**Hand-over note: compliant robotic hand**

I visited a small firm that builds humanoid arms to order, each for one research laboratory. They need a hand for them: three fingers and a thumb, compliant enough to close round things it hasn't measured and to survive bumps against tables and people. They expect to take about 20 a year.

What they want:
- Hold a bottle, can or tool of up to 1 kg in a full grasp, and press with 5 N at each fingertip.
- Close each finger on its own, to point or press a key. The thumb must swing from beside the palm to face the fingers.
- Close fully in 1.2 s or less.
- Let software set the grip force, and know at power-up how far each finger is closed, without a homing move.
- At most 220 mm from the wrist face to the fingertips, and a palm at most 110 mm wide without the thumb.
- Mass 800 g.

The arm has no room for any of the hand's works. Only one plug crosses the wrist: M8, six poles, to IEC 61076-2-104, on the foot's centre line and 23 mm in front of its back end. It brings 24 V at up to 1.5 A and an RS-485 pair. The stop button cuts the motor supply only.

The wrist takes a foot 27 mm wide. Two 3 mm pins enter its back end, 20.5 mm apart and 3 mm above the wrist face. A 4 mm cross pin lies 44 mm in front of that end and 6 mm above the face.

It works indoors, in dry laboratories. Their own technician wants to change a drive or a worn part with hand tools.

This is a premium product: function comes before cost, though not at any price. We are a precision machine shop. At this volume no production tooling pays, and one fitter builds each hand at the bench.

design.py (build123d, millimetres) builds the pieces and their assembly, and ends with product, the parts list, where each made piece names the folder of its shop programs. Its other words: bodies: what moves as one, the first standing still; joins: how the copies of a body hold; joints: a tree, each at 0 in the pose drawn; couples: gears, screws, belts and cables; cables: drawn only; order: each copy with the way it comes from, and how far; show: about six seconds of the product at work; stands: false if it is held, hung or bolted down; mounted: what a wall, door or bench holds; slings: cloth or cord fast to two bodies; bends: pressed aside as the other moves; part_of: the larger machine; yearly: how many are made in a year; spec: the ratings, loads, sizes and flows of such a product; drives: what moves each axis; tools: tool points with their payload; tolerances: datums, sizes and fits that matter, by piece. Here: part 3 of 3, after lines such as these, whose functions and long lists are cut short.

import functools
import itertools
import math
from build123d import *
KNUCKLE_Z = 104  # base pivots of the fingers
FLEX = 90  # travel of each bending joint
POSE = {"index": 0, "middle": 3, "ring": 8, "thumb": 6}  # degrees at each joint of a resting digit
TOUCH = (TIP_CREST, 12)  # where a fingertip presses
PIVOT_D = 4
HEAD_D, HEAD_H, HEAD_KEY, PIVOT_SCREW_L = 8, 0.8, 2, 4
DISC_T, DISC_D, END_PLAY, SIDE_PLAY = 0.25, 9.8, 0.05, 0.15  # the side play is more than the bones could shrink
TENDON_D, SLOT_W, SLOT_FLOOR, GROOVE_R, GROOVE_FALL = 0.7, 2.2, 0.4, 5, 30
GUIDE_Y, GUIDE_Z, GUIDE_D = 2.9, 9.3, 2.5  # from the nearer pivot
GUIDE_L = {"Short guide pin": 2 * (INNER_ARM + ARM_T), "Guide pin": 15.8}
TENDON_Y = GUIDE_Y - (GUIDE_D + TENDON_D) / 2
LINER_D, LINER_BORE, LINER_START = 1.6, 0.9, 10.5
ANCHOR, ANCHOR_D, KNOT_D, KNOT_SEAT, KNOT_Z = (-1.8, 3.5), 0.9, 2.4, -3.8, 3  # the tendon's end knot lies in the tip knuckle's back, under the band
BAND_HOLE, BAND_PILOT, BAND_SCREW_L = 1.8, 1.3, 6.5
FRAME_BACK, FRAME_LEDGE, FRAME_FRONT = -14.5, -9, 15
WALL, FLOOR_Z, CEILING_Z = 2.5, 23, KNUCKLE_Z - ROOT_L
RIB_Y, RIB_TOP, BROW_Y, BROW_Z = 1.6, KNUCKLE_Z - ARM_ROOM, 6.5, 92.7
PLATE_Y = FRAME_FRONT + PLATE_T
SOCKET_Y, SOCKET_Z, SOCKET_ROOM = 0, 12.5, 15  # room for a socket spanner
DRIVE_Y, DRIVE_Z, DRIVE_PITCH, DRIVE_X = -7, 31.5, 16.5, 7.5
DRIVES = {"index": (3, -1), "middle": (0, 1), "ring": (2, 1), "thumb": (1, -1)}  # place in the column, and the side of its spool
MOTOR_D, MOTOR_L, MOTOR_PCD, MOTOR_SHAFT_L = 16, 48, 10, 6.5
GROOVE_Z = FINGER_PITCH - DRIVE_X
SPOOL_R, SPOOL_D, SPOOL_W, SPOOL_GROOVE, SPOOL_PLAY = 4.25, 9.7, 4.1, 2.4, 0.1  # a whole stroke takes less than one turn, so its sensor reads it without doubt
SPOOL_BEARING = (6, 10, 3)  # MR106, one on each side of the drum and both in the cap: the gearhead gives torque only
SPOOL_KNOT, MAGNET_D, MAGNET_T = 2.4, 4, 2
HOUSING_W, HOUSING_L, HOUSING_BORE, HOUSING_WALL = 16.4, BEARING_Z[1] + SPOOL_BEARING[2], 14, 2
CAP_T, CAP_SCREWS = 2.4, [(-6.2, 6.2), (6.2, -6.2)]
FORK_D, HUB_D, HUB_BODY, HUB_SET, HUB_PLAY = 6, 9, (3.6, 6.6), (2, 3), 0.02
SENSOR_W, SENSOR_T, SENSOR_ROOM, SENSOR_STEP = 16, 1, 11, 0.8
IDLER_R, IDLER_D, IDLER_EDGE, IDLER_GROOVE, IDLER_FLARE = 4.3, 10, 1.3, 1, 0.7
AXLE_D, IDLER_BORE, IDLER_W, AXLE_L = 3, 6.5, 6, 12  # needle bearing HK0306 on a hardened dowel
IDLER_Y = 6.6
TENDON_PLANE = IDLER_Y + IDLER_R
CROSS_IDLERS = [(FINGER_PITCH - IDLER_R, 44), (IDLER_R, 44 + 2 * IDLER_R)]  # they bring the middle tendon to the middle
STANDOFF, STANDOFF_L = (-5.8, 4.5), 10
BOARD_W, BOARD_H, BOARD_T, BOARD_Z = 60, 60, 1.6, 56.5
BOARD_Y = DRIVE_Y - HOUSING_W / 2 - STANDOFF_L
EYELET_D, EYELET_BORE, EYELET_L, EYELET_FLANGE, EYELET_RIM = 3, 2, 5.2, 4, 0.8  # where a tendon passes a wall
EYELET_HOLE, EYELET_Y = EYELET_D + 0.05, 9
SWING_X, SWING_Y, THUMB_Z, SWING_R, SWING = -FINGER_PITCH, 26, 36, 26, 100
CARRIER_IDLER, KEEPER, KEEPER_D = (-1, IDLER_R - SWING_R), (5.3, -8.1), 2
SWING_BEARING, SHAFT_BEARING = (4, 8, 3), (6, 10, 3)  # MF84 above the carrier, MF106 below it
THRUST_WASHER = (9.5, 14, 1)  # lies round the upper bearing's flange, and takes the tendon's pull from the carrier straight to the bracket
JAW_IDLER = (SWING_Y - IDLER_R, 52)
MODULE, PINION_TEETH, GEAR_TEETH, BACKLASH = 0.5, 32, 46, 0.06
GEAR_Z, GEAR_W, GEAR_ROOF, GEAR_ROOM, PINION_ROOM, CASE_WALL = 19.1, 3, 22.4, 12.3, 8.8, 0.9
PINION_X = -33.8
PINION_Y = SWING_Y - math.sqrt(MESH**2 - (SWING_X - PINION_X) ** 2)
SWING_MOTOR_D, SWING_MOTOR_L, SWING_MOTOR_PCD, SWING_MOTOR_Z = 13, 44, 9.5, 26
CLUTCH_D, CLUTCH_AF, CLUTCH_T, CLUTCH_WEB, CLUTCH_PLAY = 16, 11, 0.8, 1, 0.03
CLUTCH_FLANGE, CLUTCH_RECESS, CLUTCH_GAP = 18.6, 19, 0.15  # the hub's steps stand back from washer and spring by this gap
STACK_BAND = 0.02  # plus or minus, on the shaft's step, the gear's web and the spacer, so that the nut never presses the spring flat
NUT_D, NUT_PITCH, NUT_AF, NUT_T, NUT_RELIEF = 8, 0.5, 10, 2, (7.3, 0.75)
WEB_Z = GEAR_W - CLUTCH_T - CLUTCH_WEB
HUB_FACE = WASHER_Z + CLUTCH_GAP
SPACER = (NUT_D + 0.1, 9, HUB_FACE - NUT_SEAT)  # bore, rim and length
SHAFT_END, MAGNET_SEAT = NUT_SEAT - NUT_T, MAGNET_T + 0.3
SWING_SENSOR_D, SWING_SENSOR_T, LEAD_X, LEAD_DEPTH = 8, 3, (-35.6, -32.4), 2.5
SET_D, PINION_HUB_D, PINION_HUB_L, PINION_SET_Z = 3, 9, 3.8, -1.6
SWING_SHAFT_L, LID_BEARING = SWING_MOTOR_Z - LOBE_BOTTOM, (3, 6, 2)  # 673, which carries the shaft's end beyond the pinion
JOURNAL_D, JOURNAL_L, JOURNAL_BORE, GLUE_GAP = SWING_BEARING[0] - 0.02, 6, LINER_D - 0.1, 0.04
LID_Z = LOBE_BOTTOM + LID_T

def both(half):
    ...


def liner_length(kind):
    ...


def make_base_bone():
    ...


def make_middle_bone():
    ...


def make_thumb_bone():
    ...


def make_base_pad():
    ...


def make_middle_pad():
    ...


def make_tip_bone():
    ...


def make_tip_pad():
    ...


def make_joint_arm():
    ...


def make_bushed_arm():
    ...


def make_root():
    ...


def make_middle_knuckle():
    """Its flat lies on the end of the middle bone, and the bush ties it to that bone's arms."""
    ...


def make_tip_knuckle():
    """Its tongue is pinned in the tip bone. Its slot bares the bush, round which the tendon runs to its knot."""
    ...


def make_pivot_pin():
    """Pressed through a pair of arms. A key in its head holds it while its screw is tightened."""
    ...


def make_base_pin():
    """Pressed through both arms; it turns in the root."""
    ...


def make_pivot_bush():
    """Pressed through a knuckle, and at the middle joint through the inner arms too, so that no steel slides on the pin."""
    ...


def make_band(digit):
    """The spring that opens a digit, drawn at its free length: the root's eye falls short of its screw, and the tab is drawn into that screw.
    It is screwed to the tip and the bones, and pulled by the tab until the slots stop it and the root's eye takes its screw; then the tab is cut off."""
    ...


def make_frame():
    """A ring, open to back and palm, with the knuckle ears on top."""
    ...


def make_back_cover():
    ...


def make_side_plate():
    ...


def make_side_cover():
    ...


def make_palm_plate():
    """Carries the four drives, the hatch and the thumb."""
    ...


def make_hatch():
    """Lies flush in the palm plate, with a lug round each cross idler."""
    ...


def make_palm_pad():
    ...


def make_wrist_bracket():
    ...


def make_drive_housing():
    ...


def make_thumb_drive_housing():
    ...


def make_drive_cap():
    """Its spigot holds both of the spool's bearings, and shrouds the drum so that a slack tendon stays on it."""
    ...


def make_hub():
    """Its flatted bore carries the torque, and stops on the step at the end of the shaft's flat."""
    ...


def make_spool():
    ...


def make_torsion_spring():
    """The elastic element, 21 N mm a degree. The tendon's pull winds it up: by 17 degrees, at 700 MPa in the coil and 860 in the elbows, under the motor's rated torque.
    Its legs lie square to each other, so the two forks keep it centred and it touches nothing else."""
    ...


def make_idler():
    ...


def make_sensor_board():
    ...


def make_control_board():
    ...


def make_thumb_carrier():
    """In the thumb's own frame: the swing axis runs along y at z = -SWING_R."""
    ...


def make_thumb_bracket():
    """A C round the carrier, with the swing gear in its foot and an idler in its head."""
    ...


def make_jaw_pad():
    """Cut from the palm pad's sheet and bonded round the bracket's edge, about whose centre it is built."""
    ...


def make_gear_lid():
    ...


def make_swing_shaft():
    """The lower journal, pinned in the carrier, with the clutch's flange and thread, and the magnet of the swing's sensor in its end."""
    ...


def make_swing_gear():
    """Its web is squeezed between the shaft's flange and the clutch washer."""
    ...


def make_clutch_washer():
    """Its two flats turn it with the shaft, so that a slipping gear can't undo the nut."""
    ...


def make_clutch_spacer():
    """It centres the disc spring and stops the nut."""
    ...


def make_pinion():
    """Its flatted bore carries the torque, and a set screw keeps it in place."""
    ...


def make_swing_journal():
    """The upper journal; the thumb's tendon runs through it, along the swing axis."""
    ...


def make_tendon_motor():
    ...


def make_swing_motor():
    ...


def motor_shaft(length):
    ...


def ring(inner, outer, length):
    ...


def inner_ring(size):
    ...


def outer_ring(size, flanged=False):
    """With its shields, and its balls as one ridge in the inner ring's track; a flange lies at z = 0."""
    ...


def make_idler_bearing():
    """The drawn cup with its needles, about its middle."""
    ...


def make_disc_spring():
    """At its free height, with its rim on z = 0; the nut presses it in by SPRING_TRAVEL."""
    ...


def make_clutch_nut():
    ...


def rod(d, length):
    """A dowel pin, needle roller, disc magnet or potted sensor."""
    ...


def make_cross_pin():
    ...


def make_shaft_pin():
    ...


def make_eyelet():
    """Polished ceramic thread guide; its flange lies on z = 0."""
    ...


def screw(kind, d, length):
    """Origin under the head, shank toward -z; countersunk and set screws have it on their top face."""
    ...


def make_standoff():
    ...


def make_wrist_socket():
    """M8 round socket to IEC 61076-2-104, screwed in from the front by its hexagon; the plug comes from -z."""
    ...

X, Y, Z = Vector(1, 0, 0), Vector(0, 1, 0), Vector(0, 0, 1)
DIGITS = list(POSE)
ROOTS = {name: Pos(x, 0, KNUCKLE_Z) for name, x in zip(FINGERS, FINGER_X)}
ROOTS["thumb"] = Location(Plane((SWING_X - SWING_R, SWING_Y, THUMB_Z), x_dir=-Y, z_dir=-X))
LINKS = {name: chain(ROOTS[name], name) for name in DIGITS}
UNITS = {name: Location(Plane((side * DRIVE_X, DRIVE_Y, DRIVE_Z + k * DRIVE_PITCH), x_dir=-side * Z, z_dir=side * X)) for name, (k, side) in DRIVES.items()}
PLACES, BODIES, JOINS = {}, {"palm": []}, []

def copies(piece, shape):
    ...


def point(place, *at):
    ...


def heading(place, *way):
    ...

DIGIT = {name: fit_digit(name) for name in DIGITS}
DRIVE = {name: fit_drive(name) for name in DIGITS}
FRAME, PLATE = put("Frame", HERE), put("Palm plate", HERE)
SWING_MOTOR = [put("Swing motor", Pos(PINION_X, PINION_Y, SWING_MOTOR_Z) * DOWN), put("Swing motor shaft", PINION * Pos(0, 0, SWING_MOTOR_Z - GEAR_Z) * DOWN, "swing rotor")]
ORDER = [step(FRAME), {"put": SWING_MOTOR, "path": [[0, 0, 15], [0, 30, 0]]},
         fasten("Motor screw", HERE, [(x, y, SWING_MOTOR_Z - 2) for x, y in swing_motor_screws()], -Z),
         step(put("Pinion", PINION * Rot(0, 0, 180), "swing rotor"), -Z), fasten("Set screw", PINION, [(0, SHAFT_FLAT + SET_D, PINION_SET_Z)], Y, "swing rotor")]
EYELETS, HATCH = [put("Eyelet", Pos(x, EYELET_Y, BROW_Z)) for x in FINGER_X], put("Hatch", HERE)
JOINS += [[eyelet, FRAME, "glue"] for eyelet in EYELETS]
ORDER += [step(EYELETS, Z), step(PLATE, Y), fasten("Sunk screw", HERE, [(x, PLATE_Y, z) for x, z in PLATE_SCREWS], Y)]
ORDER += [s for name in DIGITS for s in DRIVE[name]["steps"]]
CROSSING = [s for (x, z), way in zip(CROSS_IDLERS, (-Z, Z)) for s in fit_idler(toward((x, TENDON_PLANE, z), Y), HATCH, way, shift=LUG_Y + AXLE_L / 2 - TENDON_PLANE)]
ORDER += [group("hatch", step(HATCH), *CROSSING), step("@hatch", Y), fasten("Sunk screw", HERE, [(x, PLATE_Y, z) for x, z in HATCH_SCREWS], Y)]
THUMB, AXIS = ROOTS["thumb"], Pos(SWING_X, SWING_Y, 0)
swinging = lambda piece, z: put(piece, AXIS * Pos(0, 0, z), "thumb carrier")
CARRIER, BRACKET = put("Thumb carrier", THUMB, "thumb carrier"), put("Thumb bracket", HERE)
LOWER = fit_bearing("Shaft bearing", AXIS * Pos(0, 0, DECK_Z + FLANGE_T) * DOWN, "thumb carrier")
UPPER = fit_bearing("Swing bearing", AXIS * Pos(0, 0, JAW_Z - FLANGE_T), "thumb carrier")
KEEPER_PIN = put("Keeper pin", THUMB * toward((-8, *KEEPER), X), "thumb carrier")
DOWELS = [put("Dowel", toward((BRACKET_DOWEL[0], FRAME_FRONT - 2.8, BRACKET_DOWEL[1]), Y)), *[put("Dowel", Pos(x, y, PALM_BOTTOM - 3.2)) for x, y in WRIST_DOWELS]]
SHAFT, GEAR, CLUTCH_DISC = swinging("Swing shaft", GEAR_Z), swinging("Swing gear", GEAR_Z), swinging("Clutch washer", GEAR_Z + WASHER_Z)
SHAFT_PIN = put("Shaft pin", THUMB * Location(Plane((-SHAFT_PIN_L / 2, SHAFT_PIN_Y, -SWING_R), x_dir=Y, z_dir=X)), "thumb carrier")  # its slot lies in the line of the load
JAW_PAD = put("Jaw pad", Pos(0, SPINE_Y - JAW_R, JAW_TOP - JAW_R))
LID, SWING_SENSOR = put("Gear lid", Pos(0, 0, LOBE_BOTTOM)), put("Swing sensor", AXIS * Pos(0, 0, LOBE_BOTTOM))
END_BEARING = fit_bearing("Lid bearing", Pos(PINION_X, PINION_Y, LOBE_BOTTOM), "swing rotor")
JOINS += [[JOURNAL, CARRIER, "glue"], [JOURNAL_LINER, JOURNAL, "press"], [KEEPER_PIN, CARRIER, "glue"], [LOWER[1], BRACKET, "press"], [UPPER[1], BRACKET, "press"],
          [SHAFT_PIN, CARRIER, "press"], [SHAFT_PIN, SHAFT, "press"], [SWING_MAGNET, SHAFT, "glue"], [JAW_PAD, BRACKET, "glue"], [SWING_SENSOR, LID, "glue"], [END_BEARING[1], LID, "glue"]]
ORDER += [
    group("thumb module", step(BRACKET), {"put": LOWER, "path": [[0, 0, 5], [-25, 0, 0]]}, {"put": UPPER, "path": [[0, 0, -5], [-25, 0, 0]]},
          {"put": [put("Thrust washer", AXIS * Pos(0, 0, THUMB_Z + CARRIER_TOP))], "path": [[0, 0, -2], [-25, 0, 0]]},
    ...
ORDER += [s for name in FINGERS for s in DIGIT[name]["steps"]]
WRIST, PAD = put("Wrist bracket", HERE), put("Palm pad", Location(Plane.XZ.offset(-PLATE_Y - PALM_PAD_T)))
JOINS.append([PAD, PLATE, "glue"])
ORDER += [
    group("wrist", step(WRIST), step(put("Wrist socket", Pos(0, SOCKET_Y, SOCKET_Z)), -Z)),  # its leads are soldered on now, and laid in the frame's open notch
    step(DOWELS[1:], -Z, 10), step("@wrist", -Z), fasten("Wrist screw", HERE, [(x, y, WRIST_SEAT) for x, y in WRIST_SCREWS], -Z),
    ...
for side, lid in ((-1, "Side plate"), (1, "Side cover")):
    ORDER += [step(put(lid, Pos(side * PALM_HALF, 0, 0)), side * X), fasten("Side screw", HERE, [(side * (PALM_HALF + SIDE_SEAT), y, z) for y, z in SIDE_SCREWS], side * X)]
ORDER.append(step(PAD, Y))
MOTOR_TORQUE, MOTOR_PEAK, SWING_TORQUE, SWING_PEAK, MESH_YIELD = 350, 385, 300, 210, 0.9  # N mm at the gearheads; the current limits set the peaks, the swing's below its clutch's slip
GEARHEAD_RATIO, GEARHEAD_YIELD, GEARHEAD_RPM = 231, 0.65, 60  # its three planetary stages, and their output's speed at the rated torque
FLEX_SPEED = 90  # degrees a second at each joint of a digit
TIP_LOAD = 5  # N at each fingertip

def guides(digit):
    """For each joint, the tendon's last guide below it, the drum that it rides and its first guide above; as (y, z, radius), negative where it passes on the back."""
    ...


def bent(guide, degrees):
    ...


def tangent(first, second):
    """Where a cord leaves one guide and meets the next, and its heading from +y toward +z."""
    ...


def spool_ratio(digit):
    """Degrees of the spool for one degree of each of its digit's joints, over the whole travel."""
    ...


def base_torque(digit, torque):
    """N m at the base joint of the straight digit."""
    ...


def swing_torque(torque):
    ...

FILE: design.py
JOINTS = [{"name": "thumb swing", "type": "hinge", "on": "palm", "moves": "thumb carrier", "at": [SWING_X, SWING_Y, THUMB_Z], "axis": [0, 0, -1], "range": [0, SWING]},
          {"name": "swing motor", "type": "hinge", "on": "palm", "moves": "swing rotor", "at": [PINION_X, PINION_Y, GEAR_Z], "axis": [0, 0, -1]}]
COUPLES = [{"follows": "swing motor", "drive": "thumb swing", "ratio": -GEAR_TEETH / PINION_TEETH, "between": ["Pinion-1", GEAR]}]
ACTUATORS = [{"joint": "thumb swing", "by": SWING_MOTOR, "rated": swing_torque(SWING_PEAK), "peak": swing_torque(SWING_PEAK), "speed": 120}]
SLINGS, BENDS = [], []
for name in DIGITS:
    digit, drive, unit = DIGIT[name], DRIVE[name], UNITS[name]
    axes = digit["bodies"][1:]
    for on, moves, link in zip(digit["bodies"], axes, LINKS[name]):
        JOINTS.append({"name": moves, "type": "hinge", "on": on, "moves": moves, "at": point(link, 0, 0, 0), "axis": heading(link, -1, 0, 0),
                       "range": [-POSE[name], FLEX - POSE[name]]})
    COUPLES += [{"follows": axis, "drive": axes[0], "ratio": 1, "cable": True} for axis in axes[1:]]
    SLINGS.append([digit["band"], digit["bodies"][0], axes[-1]])
    BENDS += [[digit["band"], copy] for axis in axes[:-1] for copy in BODIES[axis]]
    spin = {"type": "hinge", "on": "palm", "at": point(unit, 0, 0, 0), "axis": heading(unit, 0, 0, -1)}
    JOINTS += [{"name": f"{name} spool", "moves": f"{name} spool", **spin}, {"name": f"{name} motor", "moves": f"{name} rotor", **spin}]
    # Under load the motor runs ahead of its spool by the spring's twist, which is how the tendon's force is read
    COUPLES += [{"follows": f"{name} spool", "drive": axes[0], "ratio": spool_ratio(name), "cable": True},
                {"follows": f"{name} motor", "drive": f"{name} spool", "ratio": 1, "between": [drive["spring"], drive["spool"]]}]
    ACTUATORS.append({"joint": axes[0], "by": drive["motor"], "rated": base_torque(name, MOTOR_TORQUE), "peak": base_torque(name, MOTOR_PEAK), "speed": FLEX_SPEED})


def run(first, second, frame, *bodies):
    """The tendon's way points between two guides in this frame, on the bodies that carry them; None leaves one out."""
    *ends, angle = tangent(first, second)
    return [[body, point(frame, 0, *end), heading(frame, 0, math.cos(angle), math.sin(angle))] for body, end in zip(bodies, ends) if body]


def tendon(name):
    """From the spool over the idlers, past each pivot and through the liners to its knot in the tip knuckle."""
    x, _, z = point(UNITS[name], 0, 0, GROOVE_Z)
    bodies, links, spool = DIGIT[name]["bodies"], LINKS[name], (DRIVE_Y, z, DRIVES[name][1] * SPOOL_R)  # on that side its pull winds the spring up
    local = lambda body, place, at, way=Z: [body, point(place, 0, *at), heading(place, *way)]
    if name == "thumb":
        way = run(spool, (*JAW_IDLER, -IDLER_R), Pos(x, 0), f"{name} spool", "palm")
        way += [["palm", [x, SWING_Y, JAW_IDLER[1]], [0, 0, -1]], local(bodies[0], THUMB, (CARRIER_IDLER[0], -SWING_R), -Y),
                local(bodies[0], THUMB, (CARRIER_IDLER[0] - IDLER_R, CARRIER_IDLER[1]))]
    else:
        way = run(spool, (IDLER_Y, z, IDLER_R), Pos(x, 0), f"{name} spool", "palm")
        way += [["palm", [x, IDLER_Y, z - IDLER_R], [0, 1, 0]]] * (DRIVES[name][1] < 0) + [["palm", [x, TENDON_PLANE, z], [0, 0, 1]]]
        if name == "middle":
            (x1, z1), (x2, z2) = CROSS_IDLERS
            way += [["palm", [x, TENDON_PLANE, z1], [0, 0, 1]], ["palm", [x1, TENDON_PLANE, z1 + IDLER_R], [-1, 0, 0]],
                    ["palm", [x2, TENDON_PLANE, z2 - IDLER_R], [-1, 0, 0]], ["palm", [0, TENDON_PLANE, z2], [0, 0, 1]]]
        way.append(local("palm", ROOTS[name], (EYELET_Y, BROW_Z - EYELET_L - KNUCKLE_Z), (0, -0.1, 1)))
    for (low, drum, high), on, moves, link in zip(guides(name), bodies, bodies[1:], links):
        frame = link * Rot(POSE[name], 0, 0)
        way += run(low, drum, frame, on, on) + run(drum, bent(high, POSE[name]), frame, None, moves)
        if moves != bodies[-1]:
            way.append(local(moves, link, (TENDON_Y, LINER_START)))
    way.append(local(bodies[-1], links[-1], (KNOT_SEAT, ANCHOR[1]), -Y))
    return {"d": TENDON_D, "finish": "white plastic", "through": way}


# The control board's sockets face its edges, on the side toward the drives: (side, height).
SOCKETS = {"index sensor": (-1, 81), "swing motor": (-1, 71.3), "ring motor": (-1, 60.6), "thumb sensor": (-1, 48), "swing sensor": (-1, 41), "middle motor": (-1, 32.5),
           "index motor": (1, 80), "ring sensor": (1, 64.5), "thumb motor": (1, 48), "middle sensor": (1, 33)}
SOCKET_X, LEAD_Y, WRIST_PLUG_Z = BOARD_W / 2 - 2, BOARD_Y + 1.5, 33


def lead(name, *start, colour="red", d=1.2):
    side, z = SOCKETS[name]
    return {"d": d, "finish": f"{colour} plastic", "through": [["palm", *p] for p in (*start, ([side * SOCKET_X, LEAD_Y, z], [-side, 0, 0]))]}

# Supply: 24 V motor line (1 A peak, fused at 1.5 A, cut by the robot's stop button) and 24 V logic line (0.05 A, fused), from the arm
# through the wrist socket to J1 of the control board; the logic line feeds a 3.3 V step-down regulator (0.15 A).
# A TVS diode clamps the motor rail, which the motors feed when a digit is moved by hand with that line cut.
# Each motor has an H-bridge, switched at 200 kHz, whose shunt cuts the current's crests at 0.25 A (0.047 A for the swing); the controller holds a tendon motor's mean to 0.22 A.
# A motor's six-core lead also carries its encoder's supply and two channels.
# The four spool sensors and the swing's read absolute angles, each by a three-core lead to an analogue input, so every posture is known at power-up;
# a motor's count is zeroed against its spool whenever the tendon is slack. The bus pair runs from the socket, where a TVS array clamps it, to the transceiver.
CABLES = [tendon(name) for name in DIGITS]
for name in DIGITS:
    unit = UNITS[name]
    CABLES += [lead(f"{name} motor", (point(unit, 0, 1 - MOTOR_D / 2, 3.5 - MOTOR_L), [0, -1, 0])),
               lead(f"{name} sensor", (point(unit, 0, -6.5, HOUSING_L + CAP_T + SENSOR_T + 1.4), [0, -1, 0]), colour="black")]
CABLES.append(lead("swing motor", ([PINION_X, PINION_Y, SWING_MOTOR_Z + SWING_MOTOR_L], [0, 0, 1]), ([-38, 2, 75], [-0.2, -1, 0]), ([-37.5, -13, 73.5], [0, -1, -0.1])))
LEAD_WAY, LEAD_Z = sum(LEAD_X) / 2, LID_Z + 0.6
CABLES.append(lead("swing sensor", ([SWING_X, SWING_Y - SWING_SENSOR_D / 2, LEAD_Z], [0, -1, 0]), ([PINION_X + 5.5, FRAME_FRONT, LEAD_Z], [0, -1, 0]),
                   ([PINION_X + 6.5, PINION_Y, LEAD_Z], [0, -1, 0]), ([LEAD_WAY, -3, LEAD_Z], [0, -1, 0]),
                   ([LEAD_WAY, FRAME_BACK + 4, LEAD_Z], [0, -1, 0]), ([LEAD_WAY, FRAME_BACK + 0.9, LID_Z + 4], [0, 0, 1]), ([LEAD_WAY, FRAME_BACK + 0.9, FLOOR_Z], [0, 0, 1]),
                   ([LEAD_WAY, -19, 33], [0, -0.5, 1]), colour="black", d=1))
CABLES += [{"d": 1.2, "finish": f"{colour} plastic", "through": [["palm", [x, SOCKET_Y - 0.5, SOCKET_Z + 4.5], [0, -0.3, 1]], ["palm", [x, -6, 21.2], [0, -1, 0.05]],
                                                                 ["palm", [x, -16, 22], [0, -1, 0.3]], ["palm", [x, LEAD_Y, WRIST_PLUG_Z], [0, 0, 1]]]}
           for x, colour in ((-1.5, "red"), (0, "black"), (1.5, "blue"))]  # motor line, logic line and bus: a twisted pair each


# ---------------------------------------------------------------- pieces
ALUMINIUM, STAINLESS, ACETAL = "aluminium 6061-T6", "stainless steel 303", "acetal (POM)"
URETHANE = "rubber"  # polyurethane: cast, Shore 60 D in the bones and 30 A in the pads; sheet of 80 A in the bands
MADE = {
    ("Base bone", "Middle bone", "Thumb bone", "Tip bone"): (URETHANE, "#c19a3e plastic"),
    ("Base pad", "Middle pad", "Tip pad", "Palm pad", "Jaw pad"): (URETHANE, "#cf9528 plastic"),
    tuple(f"{digit.capitalize()} band" for digit in DIGITS): (URETHANE, "#eedc96 plastic"),
    ("Joint arm", "Bushed arm", "Clutch washer"): ("stainless steel 304", "stainless steel"),
    ("Root", "Middle knuckle", "Tip knuckle", "Pivot bush"): (ACETAL, "white plastic"),
    ("Pivot pin", "Base pin", "Hub", "Spool", "Swing journal", "Swing shaft", "Pinion", "Clutch spacer"): (STAINLESS, "stainless steel"),
    ("Frame", "Side plate", "Palm plate", "Hatch", "Wrist bracket", "Drive housing", "Thumb drive housing", "Drive cap", "Idler", "Thumb carrier", "Thumb bracket",
     "Gear lid"): (ALUMINIUM, "aluminium"),
    ("Back cover", "Side cover"): ("PA12", "white plastic"),
    ("Torsion spring",): ("spring steel", "blackened steel"),
    ("Swing gear",): ("brass C360", "brass"),
    ("Control board", "Sensor board"): ("FR4", "#14552a plastic"),
}
SCREWS = {"Root screw": ("cap", 2, 8), "Cover screw": ("cap", 2, 12), "Top screw": ("cap", 2, 10), "Side screw": ("pan", 2, 5), "Board screw": ("cap", 2, 5), "Bracket screw": ("cap", 2.5, 14), "Wrist screw": ("cap", 3, 10),
          "Sunk screw": ("sunk", 2, 6), "Motor screw": ("pan", 1.6, 4), "Cap screw": ("pan", 1.6, 8), "Set screw": ("set", SET_D, SET_D), "Hub set screw": ("set", *HUB_SET)}
STANDARD = {"cap": "ISO4762", "sunk": "ISO10642", "pan": "ISO7045", "set": "ISO4026"}
PINS = {"Keeper pin": (KEEPER_D, 16), "Dowel": (2, 6)}


def thread(male, d, pitch, start, end):
    return {"male": male, "d": d, "pitch": pitch, "from": start, "to": end}


def motor_entry(name, pcd, grams):
    return {"bought": name, "material": "steel", "finish": "steel", "grams": grams, "threads": [thread(False, 1.6, 0.35, [x, 0, 0], [x, 0, -3]) for x in both(pcd / 2)]}


TENDON_MOTOR = f"coreless planetary gear motor {MOTOR_D} mm, 24 V, {GEARHEAD_RATIO}:1, {GEARHEAD_RPM} rpm, {MOTOR_TORQUE / 1000} N m, output on ball bearings, encoder"
THUMB_MOTOR = f"coreless planetary gear motor {SWING_MOTOR_D} mm, 24 V, 275:1, 35 rpm, {SWING_TORQUE / 1000} N m, output on ball bearings, encoder"
PIECES = {name: {"folder": name.lower().replace(" ", "_"), "material": material, "finish": finish} for names, (material, finish) in MADE.items() for name in names}
PIECES |= {name: {"bought": f"{STANDARD[kind]} M{d}x{length}", "finish": "stainless steel"} for name, (kind, d, length) in SCREWS.items()}
PIECES |= {name: {"bought": f"ISO2338 {d}x{length}"} for name, (d, length) in PINS.items()}
PIECES |= {f"{kind} {race} ring": {"bought": f"ball bearing {code}, {size[0]} x {size[1]} x {size[2]}", "material": "bearing steel 100Cr6", "finish": "steel"}
           for kind, code, size in (("Lid bearing", "673ZZ", LID_BEARING), ("Spool bearing", "MR106ZZ", SPOOL_BEARING), ("Swing bearing", "MF84ZZ flanged", SWING_BEARING),
                                    ("Shaft bearing", "MF106ZZ flanged", SHAFT_BEARING)) for race in ("inner", "outer")}
PIECES |= {
    "Tendon motor": motor_entry(TENDON_MOTOR, MOTOR_PCD, 47),
    "Swing motor": motor_entry(THUMB_MOTOR, SWING_MOTOR_PCD, 30),
    "Tendon motor shaft": {"bought": TENDON_MOTOR, "material": "steel", "finish": "steel", "grams": 0.55},
    "Swing motor shaft": {"bought": THUMB_MOTOR, "material": "steel", "finish": "steel", "grams": 0.9},
    "Pivot screw": {"bought": f"wafer head socket screw M2.5 x {PIVOT_SCREW_L}, head 8 x 0.8, nylon patch", "material": "stainless steel 304", "finish": "stainless steel",
                    "threads": [thread(True, 2.5, 0.45, [0, 0, 0], [0, 0, -PIVOT_SCREW_L])]},
    "Band screw": {"bought": f"TAPPING 1.7x{BAND_SCREW_L}", "finish": "stainless steel"},
    "Knuckle disc": {"bought": "self-adhesive ptfe washer 4.1 x 9.8 x 0.25, etched on its back", "material": "PTFE", "finish": "white plastic"},
    "Thrust washer": {"bought": "ptfe washer {} x {} x {}".format(*THRUST_WASHER), "material": "PTFE", "finish": "white plastic"},
    **{name: {"bought": f"PTFE tube {LINER_D} x {LINER_BORE}, {length:g} long", "material": "PTFE", "finish": "white plastic"}
       for name, length in (("Base liner", liner_length("base")), ("Middle liner", liner_length("middle")), ("Journal liner", JOURNAL_L))},
    **{name: {"bought": f"needle roller {GUIDE_D} x {length:g}, hardened and ground", "material": "bearing steel 100Cr6", "finish": "steel"} for name, length in GUIDE_L.items()},
    "Idler axle": {"bought": f"hardened dowel pin {AXLE_D} m6 x {AXLE_L}, steel, ISO 8734", "material": "bearing steel 100Cr6", "finish": "steel"},
    "Idler bearing": {"bought": "drawn cup needle bearing HK0306, 3 x 6.5 x 6, static load 840 N", "material": "steel", "finish": "steel", "grams": 1},
    "Disc spring": {"bought": "disc spring DIN 2093 C, 18 x 9.2 x 0.45, 214 N", "material": "spring steel 51CrV4", "finish": "phosphated, dark grey", "grams": 0.66, "flexible": True},
    "Clutch nut": {"bought": "thin panel nut M8x0.5, hexagon 10, 2 thick, brass", "material": "brass", "finish": "brass", "grams": 0.69,
                   "threads": [thread(False, NUT_D, NUT_PITCH, [0, 0, 0], [0, 0, NUT_T])]},
    "Swing sensor": {"bought": "potted magnetic angle sensor 8 x 3 with lead, absolute, 3.3 V, voltage output", "material": "aluminium", "finish": "aluminium", "grams": 0.4},
    "Eyelet": {"bought": "flanged ceramic thread guide eyelet, bore 2, body 3, flange 4, 6 long", "material": "alumina", "finish": "white plastic", "grams": 0.1},
    "Cross pin": {"bought": "slotted spring pin ISO 13337 3 x 16, light duty, 3.5 kN", "material": "spring steel", "finish": "oiled spring steel", "grams": 0.3, "flexible": True},
    "Shaft pin": {"bought": "slotted spring pin ISO 8752 2 x 16, heavy duty, 2.82 kN", "material": "spring steel", "finish": "oiled spring steel", "grams": 0.236, "flexible": True},
    "Magnet": {"bought": "neodymium disc magnet 4 x 2, magnetised across its diameter", "material": "neodymium", "finish": "nickel", "grams": 0.19},
    "Standoff": {"bought": "male-female hexagon standoff M2 x 10 + 3, 4 across flats, brass", "material": "brass", "finish": "brass", "grams": 1.16,
                 "threads": [thread(True, 2, 0.4, [0, 0, 0], [0, 0, -3]), thread(False, 2, 0.4, [0, 0, STANDOFF_L], [0, 0, STANDOFF_L - 4])]},
    "Wrist socket": {"bought": "circular connector M8, 6 pins, panel socket, screw-in M8 x 0.5, hexagon 10, 30 V, 1.5 A", "material": "brass", "finish": "nickel", "grams": 5,
                     "threads": [thread(True, 8, 0.5, [0, 0, 0], [0, 0, 3.5])]},
}
PIECES["Swing shaft"]["threads"] = [thread(True, NUT_D, NUT_PITCH, [0, 0, SHAFT_END], [0, 0, HUB_FACE - NUT_RELIEF[1]])]

# The three lengths that set the travel of the clutch's spring; the two faces of each share its band
FRICTION_R, SPACER_R = (CLUTCH_D + CLUTCH_FLANGE) / 4, (SPACER[0] + SPACER[1]) / 4
TOLERANCES = {piece: {"datums": [datum], "features": [{"at": at, "place": STACK_BAND / 2} for at in (datum, face)]}
              for piece, datum, face in (("Swing shaft", [FRICTION_R, 0, WEB_Z + CLUTCH_WEB], [SPACER_R, 0, HUB_FACE]),
                                         ("Swing gear", [FRICTION_R, 0, WEB_Z + CLUTCH_WEB], [FRICTION_R, 0, WEB_Z]),
                                         ("Clutch spacer", [SPACER_R, 0, SPACER[2]], [SPACER_R, 0, 0]))}

if __name__ == "__main__":
    assembly = Compound(children=[
        *copies("Frame", make_frame()),  # Frame
        *copies("Back cover", make_back_cover()),  # Back cover
        *copies("Side plate", make_side_plate()),  # Side plate
        *copies("Side cover", make_side_cover()),  # Side cover
        *copies("Palm plate", make_palm_plate()),  # Palm plate
        *copies("Hatch", make_hatch()),  # Hatch
        *copies("Palm pad", make_palm_pad()),  # Palm pad
        *copies("Jaw pad", make_jaw_pad()),  # Jaw pad
        *copies("Wrist bracket", make_wrist_bracket()),  # Wrist bracket
        *copies("Base bone", make_base_bone()),  # Base bone
        *copies("Middle bone", make_middle_bone()),  # Middle bone
        *copies("Thumb bone", make_thumb_bone()),  # Thumb bone
        *copies("Tip bone", make_tip_bone()),  # Tip bone
        *copies("Base pad", make_base_pad()),  # Base pad
        *copies("Middle pad", make_middle_pad()),  # Middle pad
        *copies("Tip pad", make_tip_pad()),  # Tip pad
        *copies("Joint arm", make_joint_arm()),  # Joint arm
        *copies("Bushed arm", make_bushed_arm()),  # Bushed arm
        *copies("Root", make_root()),  # Root
        *copies("Middle knuckle", make_middle_knuckle()),  # Middle knuckle
        *copies("Tip knuckle", make_tip_knuckle()),  # Tip knuckle
        *copies("Pivot pin", make_pivot_pin()),  # Pivot pin
        *copies("Base pin", make_base_pin()),  # Base pin
        *copies("Pivot bush", make_pivot_bush()),  # Pivot bush
        *copies("Index band", make_band("index")),  # Index band
        *copies("Middle band", make_band("middle")),  # Middle band
        *copies("Ring band", make_band("ring")),  # Ring band
        *copies("Thumb band", make_band("thumb")),  # Thumb band
        *copies("Drive housing", make_drive_housing()),  # Drive housing
        *copies("Thumb drive housing", make_thumb_drive_housing()),  # Thumb drive housing
        *copies("Drive cap", make_drive_cap()),  # Drive cap
        *copies("Hub", make_hub()),  # Hub
        *copies("Torsion spring", make_torsion_spring()),  # Torsion spring
        *copies("Spool", make_spool()),  # Spool
        *copies("Idler", make_idler()),  # Idler
        *copies("Thumb carrier", make_thumb_carrier()),  # Thumb carrier
        *copies("Thumb bracket", make_thumb_bracket()),  # Thumb bracket
        *copies("Gear lid", make_gear_lid()),  # Gear lid
        *copies("Swing gear", make_swing_gear()),  # Swing gear
        *copies("Swing shaft", make_swing_shaft()),  # Swing shaft
        *copies("Clutch washer", make_clutch_washer()),  # Clutch washer
        *copies("Clutch spacer", make_clutch_spacer()),  # Clutch spacer
        *copies("Pinion", make_pinion()),  # Pinion
        *copies("Swing journal", make_swing_journal()),  # Swing journal
        *copies("Control board", make_control_board()),  # Control board
        *copies("Sensor board", make_sensor_board()),  # Sensor board
        *copies("Tendon motor", make_tendon_motor()),  # Tendon motor
        *copies("Swing motor", make_swing_motor()),  # Swing motor
        *copies("Standoff", make_standoff()),  # Standoff
        *copies("Wrist socket", make_wrist_socket()),  # Wrist socket
        *copies("Tendon motor shaft", motor_shaft(MOTOR_SHAFT_L)),  # Tendon motor shaft
        *copies("Swing motor shaft", motor_shaft(SWING_SHAFT_L)),  # Swing motor shaft
        *copies("Lid bearing inner ring", inner_ring(LID_BEARING)),  # Lid bearing inner ring
        *copies("Lid bearing outer ring", outer_ring(LID_BEARING)),  # Lid bearing outer ring
        *copies("Spool bearing inner ring", inner_ring(SPOOL_BEARING)),  # Spool bearing inner ring
        *copies("Spool bearing outer ring", outer_ring(SPOOL_BEARING)),  # Spool bearing outer ring
        *copies("Swing bearing inner ring", inner_ring(SWING_BEARING)),  # Swing bearing inner ring
        *copies("Swing bearing outer ring", outer_ring(SWING_BEARING, flanged=True)),  # Swing bearing outer ring
        *copies("Shaft bearing inner ring", inner_ring(SHAFT_BEARING)),  # Shaft bearing inner ring
        *copies("Shaft bearing outer ring", outer_ring(SHAFT_BEARING, flanged=True)),  # Shaft bearing outer ring
        *copies("Idler bearing", make_idler_bearing()),  # Idler bearing
        *copies("Thrust washer", ring(*THRUST_WASHER)),  # Thrust washer
        *copies("Disc spring", make_disc_spring()),  # Disc spring
        *copies("Clutch nut", make_clutch_nut()),  # Clutch nut
        *copies("Swing sensor", rod(SWING_SENSOR_D, SWING_SENSOR_T)),  # Swing sensor
        *copies("Magnet", rod(MAGNET_D, MAGNET_T)),  # Magnet
        *copies("Knuckle disc", ring(PIVOT_D + 0.1, DISC_D, DISC_T)),  # Knuckle disc
        *copies("Base liner", ring(LINER_BORE, LINER_D, liner_length("base"))),  # Base liner
        *copies("Middle liner", ring(LINER_BORE, LINER_D, liner_length("middle"))),  # Middle liner
        *copies("Journal liner", ring(LINER_BORE, LINER_D, JOURNAL_L)),  # Journal liner
        *copies("Eyelet", make_eyelet()),  # Eyelet
        *copies("Pivot screw", screw("wafer", 2.5, PIVOT_SCREW_L)),  # Pivot screw
        *copies("Band screw", screw("pan", 1.7, BAND_SCREW_L)),  # Band screw
        *copies("Cross pin", make_cross_pin()),  # Cross pin
        *copies("Shaft pin", make_shaft_pin()),  # Shaft pin
        *copies("Idler axle", rod(AXLE_D, AXLE_L)),  # Idler axle
        *copies("Guide pin", rod(GUIDE_D, GUIDE_L["Guide pin"])),  # Guide pin
        *copies("Short guide pin", rod(GUIDE_D, GUIDE_L["Short guide pin"])),  # Short guide pin
        *copies("Keeper pin", rod(*PINS["Keeper pin"])),  # Keeper pin
        *copies("Dowel", rod(*PINS["Dowel"])),  # Dowel
        *copies("Root screw", screw(*SCREWS["Root screw"])),  # Root screw
        *copies("Cover screw", screw(*SCREWS["Cover screw"])),  # Cover screw
        *copies("Top screw", screw(*SCREWS["Top screw"])),  # Top screw
        *copies("Side screw", screw(*SCREWS["Side screw"])),  # Side screw
        *copies("Board screw", screw(*SCREWS["Board screw"])),  # Board screw
        *copies("Bracket screw", screw(*SCREWS["Bracket screw"])),  # Bracket screw
        *copies("Wrist screw", screw(*SCREWS["Wrist screw"])),  # Wrist screw
        *copies("Sunk screw", screw(*SCREWS["Sunk screw"])),  # Sunk screw
        *copies("Motor screw", screw(*SCREWS["Motor screw"])),  # Motor screw
        *copies("Cap screw", screw(*SCREWS["Cap screw"])),  # Cap screw
        *copies("Set screw", screw(*SCREWS["Set screw"])),  # Set screw
        *copies("Hub set screw", screw(*SCREWS["Hub set screw"])),  # Hub set screw
    ])

product = {
    "name": "Meka H2 compliant robot hand",
    "yearly": 20,
    "pieces": PIECES,
    "bodies": BODIES,
    "joins": JOINS,
    "tolerances": TOLERANCES,
    "joints": JOINTS,
    "couples": COUPLES,
    "slings": SLINGS,
    "bends": BENDS,
    "drives": ACTUATORS,
    "cables": CABLES,
    "order": ORDER,
    # 1 kg in the palm's grasp; any three digits bear it on their tips
    "tools": [{"on": PAD, "at": [0, PLATE_Y + 28, 75], "payload_kg": 1},
              *[{"on": DIGIT[name]["pad"], "at": point(LINKS[name][-1], 0, *TOUCH), "payload_kg": 0.33} for name in DIGITS]],
    "part_of": "humanoid robot arm",
    "stands": False,
    "mounted": [WRIST],
    "spec": {"grams": 800, "volts": 24,
             "loads": [{"on": DIGIT[name]["pad"], "newtons": TIP_LOAD, "at": point(LINKS[name][-1], 0, *TOUCH), "way": heading(LINKS[name][-1], 0, -1, 0)} for name in DIGITS]},
    "show": [
        {"move": {"thumb swing": 90}, "seconds": 1},
        {"move": {"index base": 48, "middle base": 47, "ring base": 44, "thumb base": 35}, "seconds": 1.2},
        {"move": {"index base": 0, "middle base": 0, "ring base": 0, "thumb base": 0}, "seconds": 0.8},
        {"move": {"thumb swing": 20, "middle base": 75, "ring base": 70}, "seconds": 1.2},
        {"move": {"index base": 78, "thumb base": 50}, "seconds": 0.9},
        {"move": {"thumb swing": 0, "index base": 0, "middle base": 0, "ring base": 0, "thumb base": 0}, "seconds": 1.1},
    ],
}
